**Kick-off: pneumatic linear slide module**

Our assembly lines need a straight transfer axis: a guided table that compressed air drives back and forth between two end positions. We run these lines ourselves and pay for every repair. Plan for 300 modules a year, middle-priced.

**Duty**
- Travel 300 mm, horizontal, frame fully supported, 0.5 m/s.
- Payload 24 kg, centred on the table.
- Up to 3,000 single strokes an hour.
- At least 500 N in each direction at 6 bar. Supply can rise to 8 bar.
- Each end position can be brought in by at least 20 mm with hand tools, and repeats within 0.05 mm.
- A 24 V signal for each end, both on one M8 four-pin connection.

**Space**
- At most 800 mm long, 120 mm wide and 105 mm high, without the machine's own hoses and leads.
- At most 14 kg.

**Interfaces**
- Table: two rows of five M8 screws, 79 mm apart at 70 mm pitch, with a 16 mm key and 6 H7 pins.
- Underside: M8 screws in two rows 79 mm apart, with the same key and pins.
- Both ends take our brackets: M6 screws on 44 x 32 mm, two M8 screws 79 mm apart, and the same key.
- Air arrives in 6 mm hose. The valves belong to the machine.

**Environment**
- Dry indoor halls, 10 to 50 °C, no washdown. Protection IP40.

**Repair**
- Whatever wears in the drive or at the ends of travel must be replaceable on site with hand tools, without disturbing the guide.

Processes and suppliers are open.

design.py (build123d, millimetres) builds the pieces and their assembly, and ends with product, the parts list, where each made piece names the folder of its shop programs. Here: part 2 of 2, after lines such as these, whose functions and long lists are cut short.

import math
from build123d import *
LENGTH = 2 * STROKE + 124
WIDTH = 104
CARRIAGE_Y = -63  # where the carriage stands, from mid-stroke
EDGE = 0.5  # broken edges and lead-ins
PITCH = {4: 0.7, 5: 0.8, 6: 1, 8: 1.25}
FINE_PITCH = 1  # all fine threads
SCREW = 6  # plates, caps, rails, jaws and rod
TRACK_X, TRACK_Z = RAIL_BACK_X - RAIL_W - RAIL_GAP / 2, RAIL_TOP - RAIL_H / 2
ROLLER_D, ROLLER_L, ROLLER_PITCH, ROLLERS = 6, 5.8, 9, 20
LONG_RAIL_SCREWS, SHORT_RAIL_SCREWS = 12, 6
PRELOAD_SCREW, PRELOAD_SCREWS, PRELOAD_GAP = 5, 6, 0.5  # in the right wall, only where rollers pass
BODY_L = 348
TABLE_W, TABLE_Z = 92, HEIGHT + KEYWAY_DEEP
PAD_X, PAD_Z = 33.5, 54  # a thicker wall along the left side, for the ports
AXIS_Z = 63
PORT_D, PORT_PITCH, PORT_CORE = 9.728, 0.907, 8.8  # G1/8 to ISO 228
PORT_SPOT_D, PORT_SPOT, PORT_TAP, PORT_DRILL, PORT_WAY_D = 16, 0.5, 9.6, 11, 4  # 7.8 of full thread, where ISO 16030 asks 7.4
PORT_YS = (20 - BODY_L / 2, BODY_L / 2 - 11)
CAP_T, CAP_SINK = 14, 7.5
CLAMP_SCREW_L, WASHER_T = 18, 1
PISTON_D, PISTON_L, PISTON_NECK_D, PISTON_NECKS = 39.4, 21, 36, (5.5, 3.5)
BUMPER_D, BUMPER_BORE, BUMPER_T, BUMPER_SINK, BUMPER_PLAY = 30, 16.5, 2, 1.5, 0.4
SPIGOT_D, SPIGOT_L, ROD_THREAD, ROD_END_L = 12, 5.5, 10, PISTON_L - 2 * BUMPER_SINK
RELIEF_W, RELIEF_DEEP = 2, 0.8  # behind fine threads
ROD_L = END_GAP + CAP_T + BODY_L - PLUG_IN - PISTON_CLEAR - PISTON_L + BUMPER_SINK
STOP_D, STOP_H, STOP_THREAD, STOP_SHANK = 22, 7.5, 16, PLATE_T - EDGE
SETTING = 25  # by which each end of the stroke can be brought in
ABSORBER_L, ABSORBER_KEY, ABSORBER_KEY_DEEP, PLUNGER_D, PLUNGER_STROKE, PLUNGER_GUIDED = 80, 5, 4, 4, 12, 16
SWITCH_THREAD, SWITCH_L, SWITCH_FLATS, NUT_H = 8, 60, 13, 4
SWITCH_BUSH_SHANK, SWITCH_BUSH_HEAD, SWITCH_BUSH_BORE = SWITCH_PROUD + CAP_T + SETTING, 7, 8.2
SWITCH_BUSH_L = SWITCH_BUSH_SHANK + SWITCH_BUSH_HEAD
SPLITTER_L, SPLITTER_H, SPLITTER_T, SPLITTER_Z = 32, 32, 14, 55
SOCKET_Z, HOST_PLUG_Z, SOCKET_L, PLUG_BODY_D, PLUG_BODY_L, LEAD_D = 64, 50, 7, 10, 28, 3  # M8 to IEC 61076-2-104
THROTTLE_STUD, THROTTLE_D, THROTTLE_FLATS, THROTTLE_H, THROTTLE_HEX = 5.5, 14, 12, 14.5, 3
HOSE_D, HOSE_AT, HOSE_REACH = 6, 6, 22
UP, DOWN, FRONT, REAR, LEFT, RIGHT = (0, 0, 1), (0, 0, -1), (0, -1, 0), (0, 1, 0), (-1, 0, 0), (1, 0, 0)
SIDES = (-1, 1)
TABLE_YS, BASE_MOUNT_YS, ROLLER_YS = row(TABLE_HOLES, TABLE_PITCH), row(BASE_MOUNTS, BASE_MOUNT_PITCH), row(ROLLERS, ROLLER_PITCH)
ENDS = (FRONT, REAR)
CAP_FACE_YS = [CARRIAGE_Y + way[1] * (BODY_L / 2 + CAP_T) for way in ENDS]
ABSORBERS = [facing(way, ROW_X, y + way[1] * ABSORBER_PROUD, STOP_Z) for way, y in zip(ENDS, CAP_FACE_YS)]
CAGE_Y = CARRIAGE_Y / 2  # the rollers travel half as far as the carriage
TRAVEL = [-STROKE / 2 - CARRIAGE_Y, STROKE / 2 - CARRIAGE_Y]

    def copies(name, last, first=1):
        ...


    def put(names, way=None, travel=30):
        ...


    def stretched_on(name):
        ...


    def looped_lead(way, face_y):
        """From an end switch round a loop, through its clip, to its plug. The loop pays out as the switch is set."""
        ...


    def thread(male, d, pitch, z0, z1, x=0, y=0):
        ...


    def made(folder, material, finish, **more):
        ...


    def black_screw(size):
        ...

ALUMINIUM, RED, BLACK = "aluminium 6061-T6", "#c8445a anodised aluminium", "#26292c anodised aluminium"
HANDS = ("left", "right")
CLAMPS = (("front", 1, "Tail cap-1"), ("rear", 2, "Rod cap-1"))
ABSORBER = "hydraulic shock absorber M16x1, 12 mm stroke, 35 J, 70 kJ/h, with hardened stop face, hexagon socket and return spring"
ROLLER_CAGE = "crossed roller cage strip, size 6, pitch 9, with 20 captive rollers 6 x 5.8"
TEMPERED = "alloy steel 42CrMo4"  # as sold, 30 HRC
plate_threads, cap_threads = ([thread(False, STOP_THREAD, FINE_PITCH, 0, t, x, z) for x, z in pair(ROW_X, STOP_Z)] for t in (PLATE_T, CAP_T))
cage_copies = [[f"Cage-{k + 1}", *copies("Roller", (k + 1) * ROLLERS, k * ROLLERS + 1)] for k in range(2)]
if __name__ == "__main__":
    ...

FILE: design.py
    first_rollers = [names[1] for names in cage_copies]
    port_mouths = [[PORT_SPOT - PAD_X - HOSE_AT, CARRIAGE_Y + y - math.copysign(HOSE_REACH - 3, y), AXIS_Z] for y in PORT_YS]

    product = {
        "name": "Pneumatic linear slide module",
        "yearly": 300,
        "pieces": {
            "Base": made("base", ALUMINIUM, RED),
            "Front plate": made("front_plate", ALUMINIUM, BLACK, threads=plate_threads),
            "Rear plate": made("rear_plate", ALUMINIUM, BLACK, threads=plate_threads),
            "Long rail": made("long_rail", "tool steel O1", "steel"),
            "Short rail": made("short_rail", "tool steel O1", "steel"),
            "Cage stop": made("cage_stop", "stainless steel 304", "stainless steel"),
            "Carriage": made("carriage", ALUMINIUM, RED),
            "Tail cap": made("tail_cap", ALUMINIUM, BLACK, threads=cap_threads),
            "Rod cap": made("rod_cap", ALUMINIUM, BLACK, threads=cap_threads),
            "Clamp jaw": made("clamp_jaw", TEMPERED, "blackened steel"),
            "Tail plug": made("tail_plug", ALUMINIUM, "aluminium"),
            "Gland": made("gland", ALUMINIUM, "aluminium"),
            "Rod bush": made("rod_bush", "phosphor bronze", "bronze"),
            "Piston": made("piston", ALUMINIUM, "aluminium", threads=[thread(False, ROD_THREAD, FINE_PITCH, BUMPER_SINK, PISTON_L - BUMPER_SINK - SPIGOT_L - EDGE)]),
            "Piston rod": made("piston_rod", "stainless steel 303", "polished stainless steel", threads=[thread(True, ROD_THREAD, FINE_PITCH, -SPIGOT_L - RELIEF_W, -ROD_END_L)]),
            "Bumper": made("bumper", "rubber NBR", "black rubber"),
            "Stop": made("stop", "steel C45", "blackened steel", threads=[thread(True, STOP_THREAD, FINE_PITCH, -RELIEF_W, -STOP_SHANK)]),
            "Flag": made("flag", "free-cutting steel 11SMnPb30", "blackened steel"),
            "Anchor collar": made("anchor_collar", TEMPERED, "blackened steel"),
            "Switch bush": made("switch_bush", TEMPERED, "blackened steel", threads=[thread(False, SWITCH_THREAD, FINE_PITCH, -SWITCH_BUSH_SHANK, -SWITCH_BUSH_L)]),
            "Cage": {"bought": ROLLER_CAGE, "material": "acetal (POM)", "finish": "white plastic", "grams": 6},
            "Roller": {"bought": ROLLER_CAGE, "material": "bearing steel 100Cr6", "finish": "steel", "grams": 1.3},
            "Piston seal": {"bought": "double-acting pneumatic piston seal 40 x 32 x 3.2", "material": "TPU", "finish": "#d8c070 rubber", "grams": 1.6},
            "Rod seal": {"bought": "pneumatic rod seal with wiper 16 x 24 x 7", "material": "TPU", "finish": "#d8c070 rubber", "grams": 1.8},
            "Wear band": {"bought": "split PTFE guide band 40 x 37 x 4", "material": "PTFE", "finish": "dark grey plastic", "grams": 1.5, "flexible": True},
            "Plug O-ring": {"bought": "ORING 45x2", "material": "rubber NBR"},
            "Gland O-ring": {"bought": "ORING 37x2", "material": "rubber NBR"},
            "Rod O-ring": {"bought": "ORING 9.5x1.5", "material": "rubber NBR"},
            "Absorber": {"bought": ABSORBER, "material": "steel", "finish": "blackened steel", "grams": 85, "threads": [thread(True, STOP_THREAD, FINE_PITCH, 0, -ABSORBER_L)]},
            "Plunger": {"bought": ABSORBER, "material": "steel", "finish": "steel", "grams": 3},
            "Clamp screw": {"bought": "socket head screw M6x18 with captive conical spring washer 10 x 1", "material": "steel", "finish": "blackened steel", "grams": 7.5,
                            "threads": [thread(True, SCREW, PITCH[SCREW], 0, WASHER_T - CLAMP_SCREW_L)]},
            "Switch nut": {"bought": "ISO4035 M8x1", "finish": "nickel"},
            "End switch": {"bought": "inductive proximity sensor M8x1 x 60, flush, range 3 mm, PNP, 10-30 V DC, 200 mA, short-circuit proof",
                           "material": "stainless steel", "finish": "stainless steel", "grams": 14, "threads": [thread(True, SWITCH_THREAD, FINE_PITCH, 0, 5 - SWITCH_L)]},
            "Switch plug": {"bought": "keyed M8 plug, 3 pins, 30 V 3 A", "material": "PA6", "finish": "black plastic", "grams": 4,
                            "threads": [thread(True, SWITCH_THREAD, FINE_PITCH, 0, -SOCKET_L)]},
            "Splitter": {"bought": "sensor splitter, two M8 3-pin sockets to one M8 4-pin connector, 30 V 3 A", "material": "PA6", "finish": "black plastic", "grams": 22,
                         "threads": [{"male": False, "d": SWITCH_THREAD, "pitch": FINE_PITCH, "from": [side * SPLITTER_L / 2, SOCKET_Z - SPLITTER_Z, SPLITTER_T / 2],
                                      "to": [side * (SPLITTER_L / 2 - SOCKET_L - 1), SOCKET_Z - SPLITTER_Z, SPLITTER_T / 2]} for side in SIDES]},
            "Throttle": {"bought": "one-way exhaust throttle, low banjo fitting G1/8 with sealing ring, push-in 6 mm, 10 bar", "material": "brass", "finish": "nickel", "grams": 18,
                         "threads": [thread(True, PORT_D, PORT_PITCH, 0, -THROTTLE_STUD)]},
            "Lead clip": {"bought": "half saddle clip for a 3 mm lead, band 10 x 1", "material": "steel", "finish": "zinc steel", "grams": 1.5},
            "Plate screw": black_screw("ISO4762 M6x20"),
            "Cap screw": black_screw("ISO4762 M6x20"),
            "Lower cap screw": black_screw("ISO4762 M5x16"),
            "Plug screw": black_screw("ISO4762 M6x12"),
            "Long rail screw": black_screw("ISO4762 M6x16"),
            "Short rail screw": black_screw("ISO4762 M6x16"),
            "Anvil screw": black_screw("ISO4762 M6x16"),
            "Anchor screw": black_screw("ISO4762 M6x20"),
            "Cage stop screw": black_screw("ISO4762 M4x10"),
            "Clip screw": black_screw("ISO4762 M4x8"),
            "Splitter screw": black_screw("ISO4762 M4x16"),
            "Preload screw": black_screw("ISO4026 M5x6"),
            "Plate dowel": {"bought": "ISO2338 5x16"},
            "Cap dowel": {"bought": "ISO2338 5x16"},
        },
        "bodies": {
            "frame": ["Base-1"],
            "carriage": ["Carriage-1", "Tail plug-1", "Plug O-ring-1", "Gland-1", "Gland O-ring-1", "Rod bush-1", "Rod seal-1", "Tail cap-1", "Rod cap-1", "Plug screw-1", "Splitter-1",
                         *copies("Short rail screw", 2 * SHORT_RAIL_SCREWS),
                         *[c for name in ("Cage stop", "Cage stop screw", "Cap screw") for c in copies(name, 4)],
                         *[c for name in ("Short rail", "Cap dowel", "Lower cap screw", "Clamp jaw", "Clamp screw", "Switch bush", "End switch", "Switch nut",
                                          "Splitter screw", "Switch plug", "Lead clip", "Clip screw", "Throttle") for c in copies(name, 2)]],
            **{f"{name} cage": [c for c in names if c != first] for name, names, first in zip(HANDS, cage_copies, first_rollers)},
            **{f"{name} roller": [first] for name, first in zip(HANDS, first_rollers)},
            **{f"{end} stop": [f"Absorber-{k}"] for end, k, _ in CLAMPS},
            **{f"{end} plunger": [f"Plunger-{k}"] for end, k, _ in CLAMPS},
        },
        "joins": [
            *[[c, "Base-1", "press"] for c in copies("Plate dowel", 4)],
            *[[c, "Carriage-1", "press"] for c in copies("Cap dowel", 2)],
            *[[c, "Piston-1", "glue"] for c in copies("Bumper", 2)],
            ["Piston rod-1", "Piston-1", "glue"],  # screwed home and bonded in the thread
            *[[f"Switch bush-{k}", half, "clamp"] for _, k, cap in CLAMPS for half in (cap, f"Clamp jaw-{k}")],
            ["Flag-1", "Front plate-1", "press"], ["Flag-2", "Rear plate-1", "press"], ["Rod bush-1", "Gland-1", "press"],
        ],
        "joints": [
            {"name": "stroke", "type": "slide", "on": "frame", "moves": "carriage", "at": [0, CARRIAGE_Y, AXIS_Z], "axis": REAR, "range": TRAVEL},
            *[{"name": f"{name} cage", "type": "slide", "on": "frame", "moves": f"{name} cage", "at": [side * TRACK_X, CAGE_Y, TRACK_Z], "axis": REAR,
               "range": [end / 2 for end in TRAVEL]} for name, side in zip(HANDS, SIDES)],
            *[{"name": f"{name} roller", "type": "hinge", "on": f"{name} cage", "moves": f"{name} roller", "at": [side * TRACK_X, CAGE_Y + ROLLER_YS[0], TRACK_Z],
               "axis": [math.sqrt(0.5), 0, math.sqrt(0.5)]} for name, side in zip(HANDS, SIDES)],
            *[{"name": f"{end} stop", "type": "screw", "on": "carriage", "moves": f"{end} stop", "at": list(at.position), "axis": way, "pitch": FINE_PITCH,
               "range": [0, 360 * SETTING / FINE_PITCH], "holds_by": [f"Clamp jaw-{k}", f"Absorber-{k}"]} for (end, k, _), at, way in zip(CLAMPS, ABSORBERS, ENDS)],
            *[{"name": f"{end} plunger", "type": "slide", "on": f"{end} stop", "moves": f"{end} plunger", "at": list(at.position), "axis": way, "range": [0, PLUNGER_STROKE]}
              for (end, _, _), at, way in zip(CLAMPS, ABSORBERS, (REAR, FRONT))],
        ],
        "stops": [{"joint": "stroke", "at": TRAVEL[k], "between": [f"Absorber-{k + 1}", f"Stop-{k + 1}"]} for k in range(2)],
        "couples": [{"follows": f"{name} {part}", "drive": "stroke", "ratio": ratio, "between": [first_rollers[k], f"{rail}-{k + 1}"], "friction": True, "planet": True}
                    for k, (name, side) in enumerate(zip(HANDS, SIDES))
                    for part, ratio, rail in (("cage", 0.5, "Long rail"), ("roller", -side * math.degrees(1 / ROLLER_D), "Short rail"))],
        # Each plunger is put out again by its absorber's own spring.
        "followers": [{"joint": f"{end} plunger", "between": [f"Plunger-{k}", f"Anvil screw-{k}"], "toward": -1} for end, k, _ in CLAMPS],
        "drives": [{"joint": "stroke", "by": ["Piston-1", "Carriage-1"], "rated": 633, "peak": 753, "speed": 500}],
        "tools": [{"on": "Carriage-1", "at": [0, CARRIAGE_Y, TABLE_Z], "payload_kg": 24}],
        # Air: 3 to 8 bar from the host's 5/3 valve with closed centre, by 6 mm hose to Throttle-1 (toward the front) and Throttle-2 (toward the rear).
        # Stop: the host's button centres that valve, so that the trapped air halts the full load within 30 mm, and then drops the dump valve.
        # Start: exhaust throttles cannot brake against an empty chamber. The host must refill through a soft-start valve, 0.2 l/(s bar) at most, with the 5/3 valve
        # switched to one end, and give full flow only once that end's switch is on: the full load then arrives with 12 J at most.
        # 24 V DC, 0.5 A from the host's controller and fused there, at the splitter's four-pin plug: pin 1 +24 V, pin 3 0 V, pin 4 End switch-1, pin 2 End switch-2.
        # Each switch has one lead of 3 x 0.14 mm2 (+24 V, 0 V, signal) to its plug.
        # The module ends at its throttles and that plug, and either member may be bolted down. Where the carriage travels, the host's hoses and lead share the drag chain
        # of the tooling on the table: its brackets take the M5 threads in the sides of carriage and base, and a clip in the M4 thread by each throttle relieves the hose.
        "cables": [looped_lead(way, y) for way, y in zip(ENDS, CAP_FACE_YS)],
        "order": [
            {"group": "piston and rod", "steps": [
                put("Piston rod-1"), stretched_on("Rod O-ring-1"), put("Piston-1", FRONT), stretched_on("Piston seal-1"), stretched_on("Wear band-1"),
                put("Bumper-1", FRONT, 10), put("Bumper-2", REAR, ROD_L + 10)]},
            {"group": "gland", "steps": [put("Gland-1"), put("Rod bush-1", FRONT), put("Rod seal-1", REAR), stretched_on("Gland O-ring-1")]},
            {"group": "plug", "steps": [put("Tail plug-1"), stretched_on("Plug O-ring-1")]},
            *[{"group": f"switch {k}", "steps": [put(f"Switch bush-{k}"), put(f"End switch-{k}", way, SWITCH_L), put(f"Switch nut-{k}", way)]} for k, way in ((1, REAR), (2, FRONT))],
            *[{"group": f"clamp {k}", "steps": [put(f"Clamp jaw-{k}"), put(f"Clamp screw-{k}", RIGHT)]} for k in (1, 2)],
            {"group": "carriage", "steps": [
                put("Carriage-1"), put(copies("Short rail", 2), DOWN), put(copies("Short rail screw", 2 * SHORT_RAIL_SCREWS), DOWN),
                put("Cap dowel-1", FRONT), put("Cap dowel-2", REAR), put(copies("Throttle", 2), LEFT),
                put("@plug", FRONT), put("Tail cap-1", FRONT), put(["Plug screw-1", *copies("Cap screw", 2), "Lower cap screw-1"], FRONT),
                put("@piston and rod", REAR, BODY_L), put("@gland", REAR, ROD_L), put("Rod cap-1", REAR, ROD_L), put([*copies("Cap screw", 4, 3), "Lower cap screw-2"], REAR),
                put("Splitter-1", RIGHT), put(copies("Splitter screw", 2), RIGHT),
                put("@clamp 1", RIGHT), put("@clamp 2", RIGHT),  # half a turn slack, so that the seats are closed and hold what goes in
                *[put([f"Absorber-{k}", f"Plunger-{k}"], way, ABSORBER_L + 10) for k, way in zip((1, 2), ENDS)],
                *[{"put": [f"@switch {k}"], "path": [[0, -way[1] * (CAP_T + 2), 0], [30, 0, 0]]} for k, way in zip((1, 2), ENDS)],
                put("Switch plug-1", FRONT, 10), put("Switch plug-2", REAR, 10), put(copies("Lead clip", 2), RIGHT), put(copies("Clip screw", 2), RIGHT),
                put(copies("Cage stop", 4, 3), REAR), put(copies("Cage stop screw", 4, 3), REAR)]},
            *[{"group": name.lower(), "steps": [put(f"{name}-1"), put(f"Flag-{k}", inward), put(f"Stop-{k}", inward), put(f"Anvil screw-{k}", outward)]}
              for k, name, inward, outward in ((1, "Front plate", REAR, FRONT), (2, "Rear plate", FRONT, REAR))],
            put("Base-1"), put(copies("Plate dowel", 2), FRONT), put(copies("Plate dowel", 4, 3), REAR),
            put(copies("Long rail", 2), UP), put(copies("Long rail screw", 2 * LONG_RAIL_SCREWS), DOWN),  # the right rail's are tightened once the preload is set, which is done once, at the works
            put("@carriage", UP, 60), *[put(names, FRONT, 450) for names in cage_copies],  # the cages lift the carriage off the rib
            put(copies("Cage stop", 2), FRONT, 130), put(copies("Cage stop screw", 2), FRONT, 130), put(copies("Preload screw", PRELOAD_SCREWS), RIGHT, 10),
            put("@front plate", FRONT), put(copies("Plate screw", 3), FRONT), put("@rear plate", REAR), put(copies("Plate screw", 6, 4), REAR),
            put("Anchor collar-1", REAR), put("Anchor screw-1", REAR),  # against a spanner on the rod's flats
        ],
        "show": [{"move": {"stroke": TRAVEL[1]}, "seconds": 1.2}, {"move": {"stroke": TRAVEL[0]}, "seconds": 1.4}, {"move": {"stroke": TRAVEL[1]}, "seconds": 1.4},
                 {"move": {"stroke": TRAVEL[0]}, "seconds": 1.4}, {"move": {"stroke": 0}, "seconds": 0.6}],
        "stands": False, "mounted": ["Base-1"],
        "carries": [{"on": ["Carriage-1"], "newtons": 240}],
        "spec": {
            "size": [LENGTH, WIDTH, TABLE_Z],
            "grams": 12400,
            "volts": 24, "ip": 40,  # of the electrical parts only, to be tested: the open guides miss it
            "mates": [["Carriage-1", "G1/8"], ["Carriage-1", "M8"], ["Base-1", "M8"]],
            "loads": [{"in": "Carriage-1", "bar": 8}, {"joint": "stroke", "newtons": 1005},
                      {"on": "Stop-1", "newtons": 1850, "way": FRONT}, {"on": "Absorber-2", "newtons": 1850, "way": FRONT}],
            "flows": [{"of": "air", "bar": 8, "in": mouth, "out": [0, CARRIAGE_Y + y, AXIS_Z + 14], "bore": 3} for mouth, y in zip(port_mouths, PORT_YS)],
        },
    }
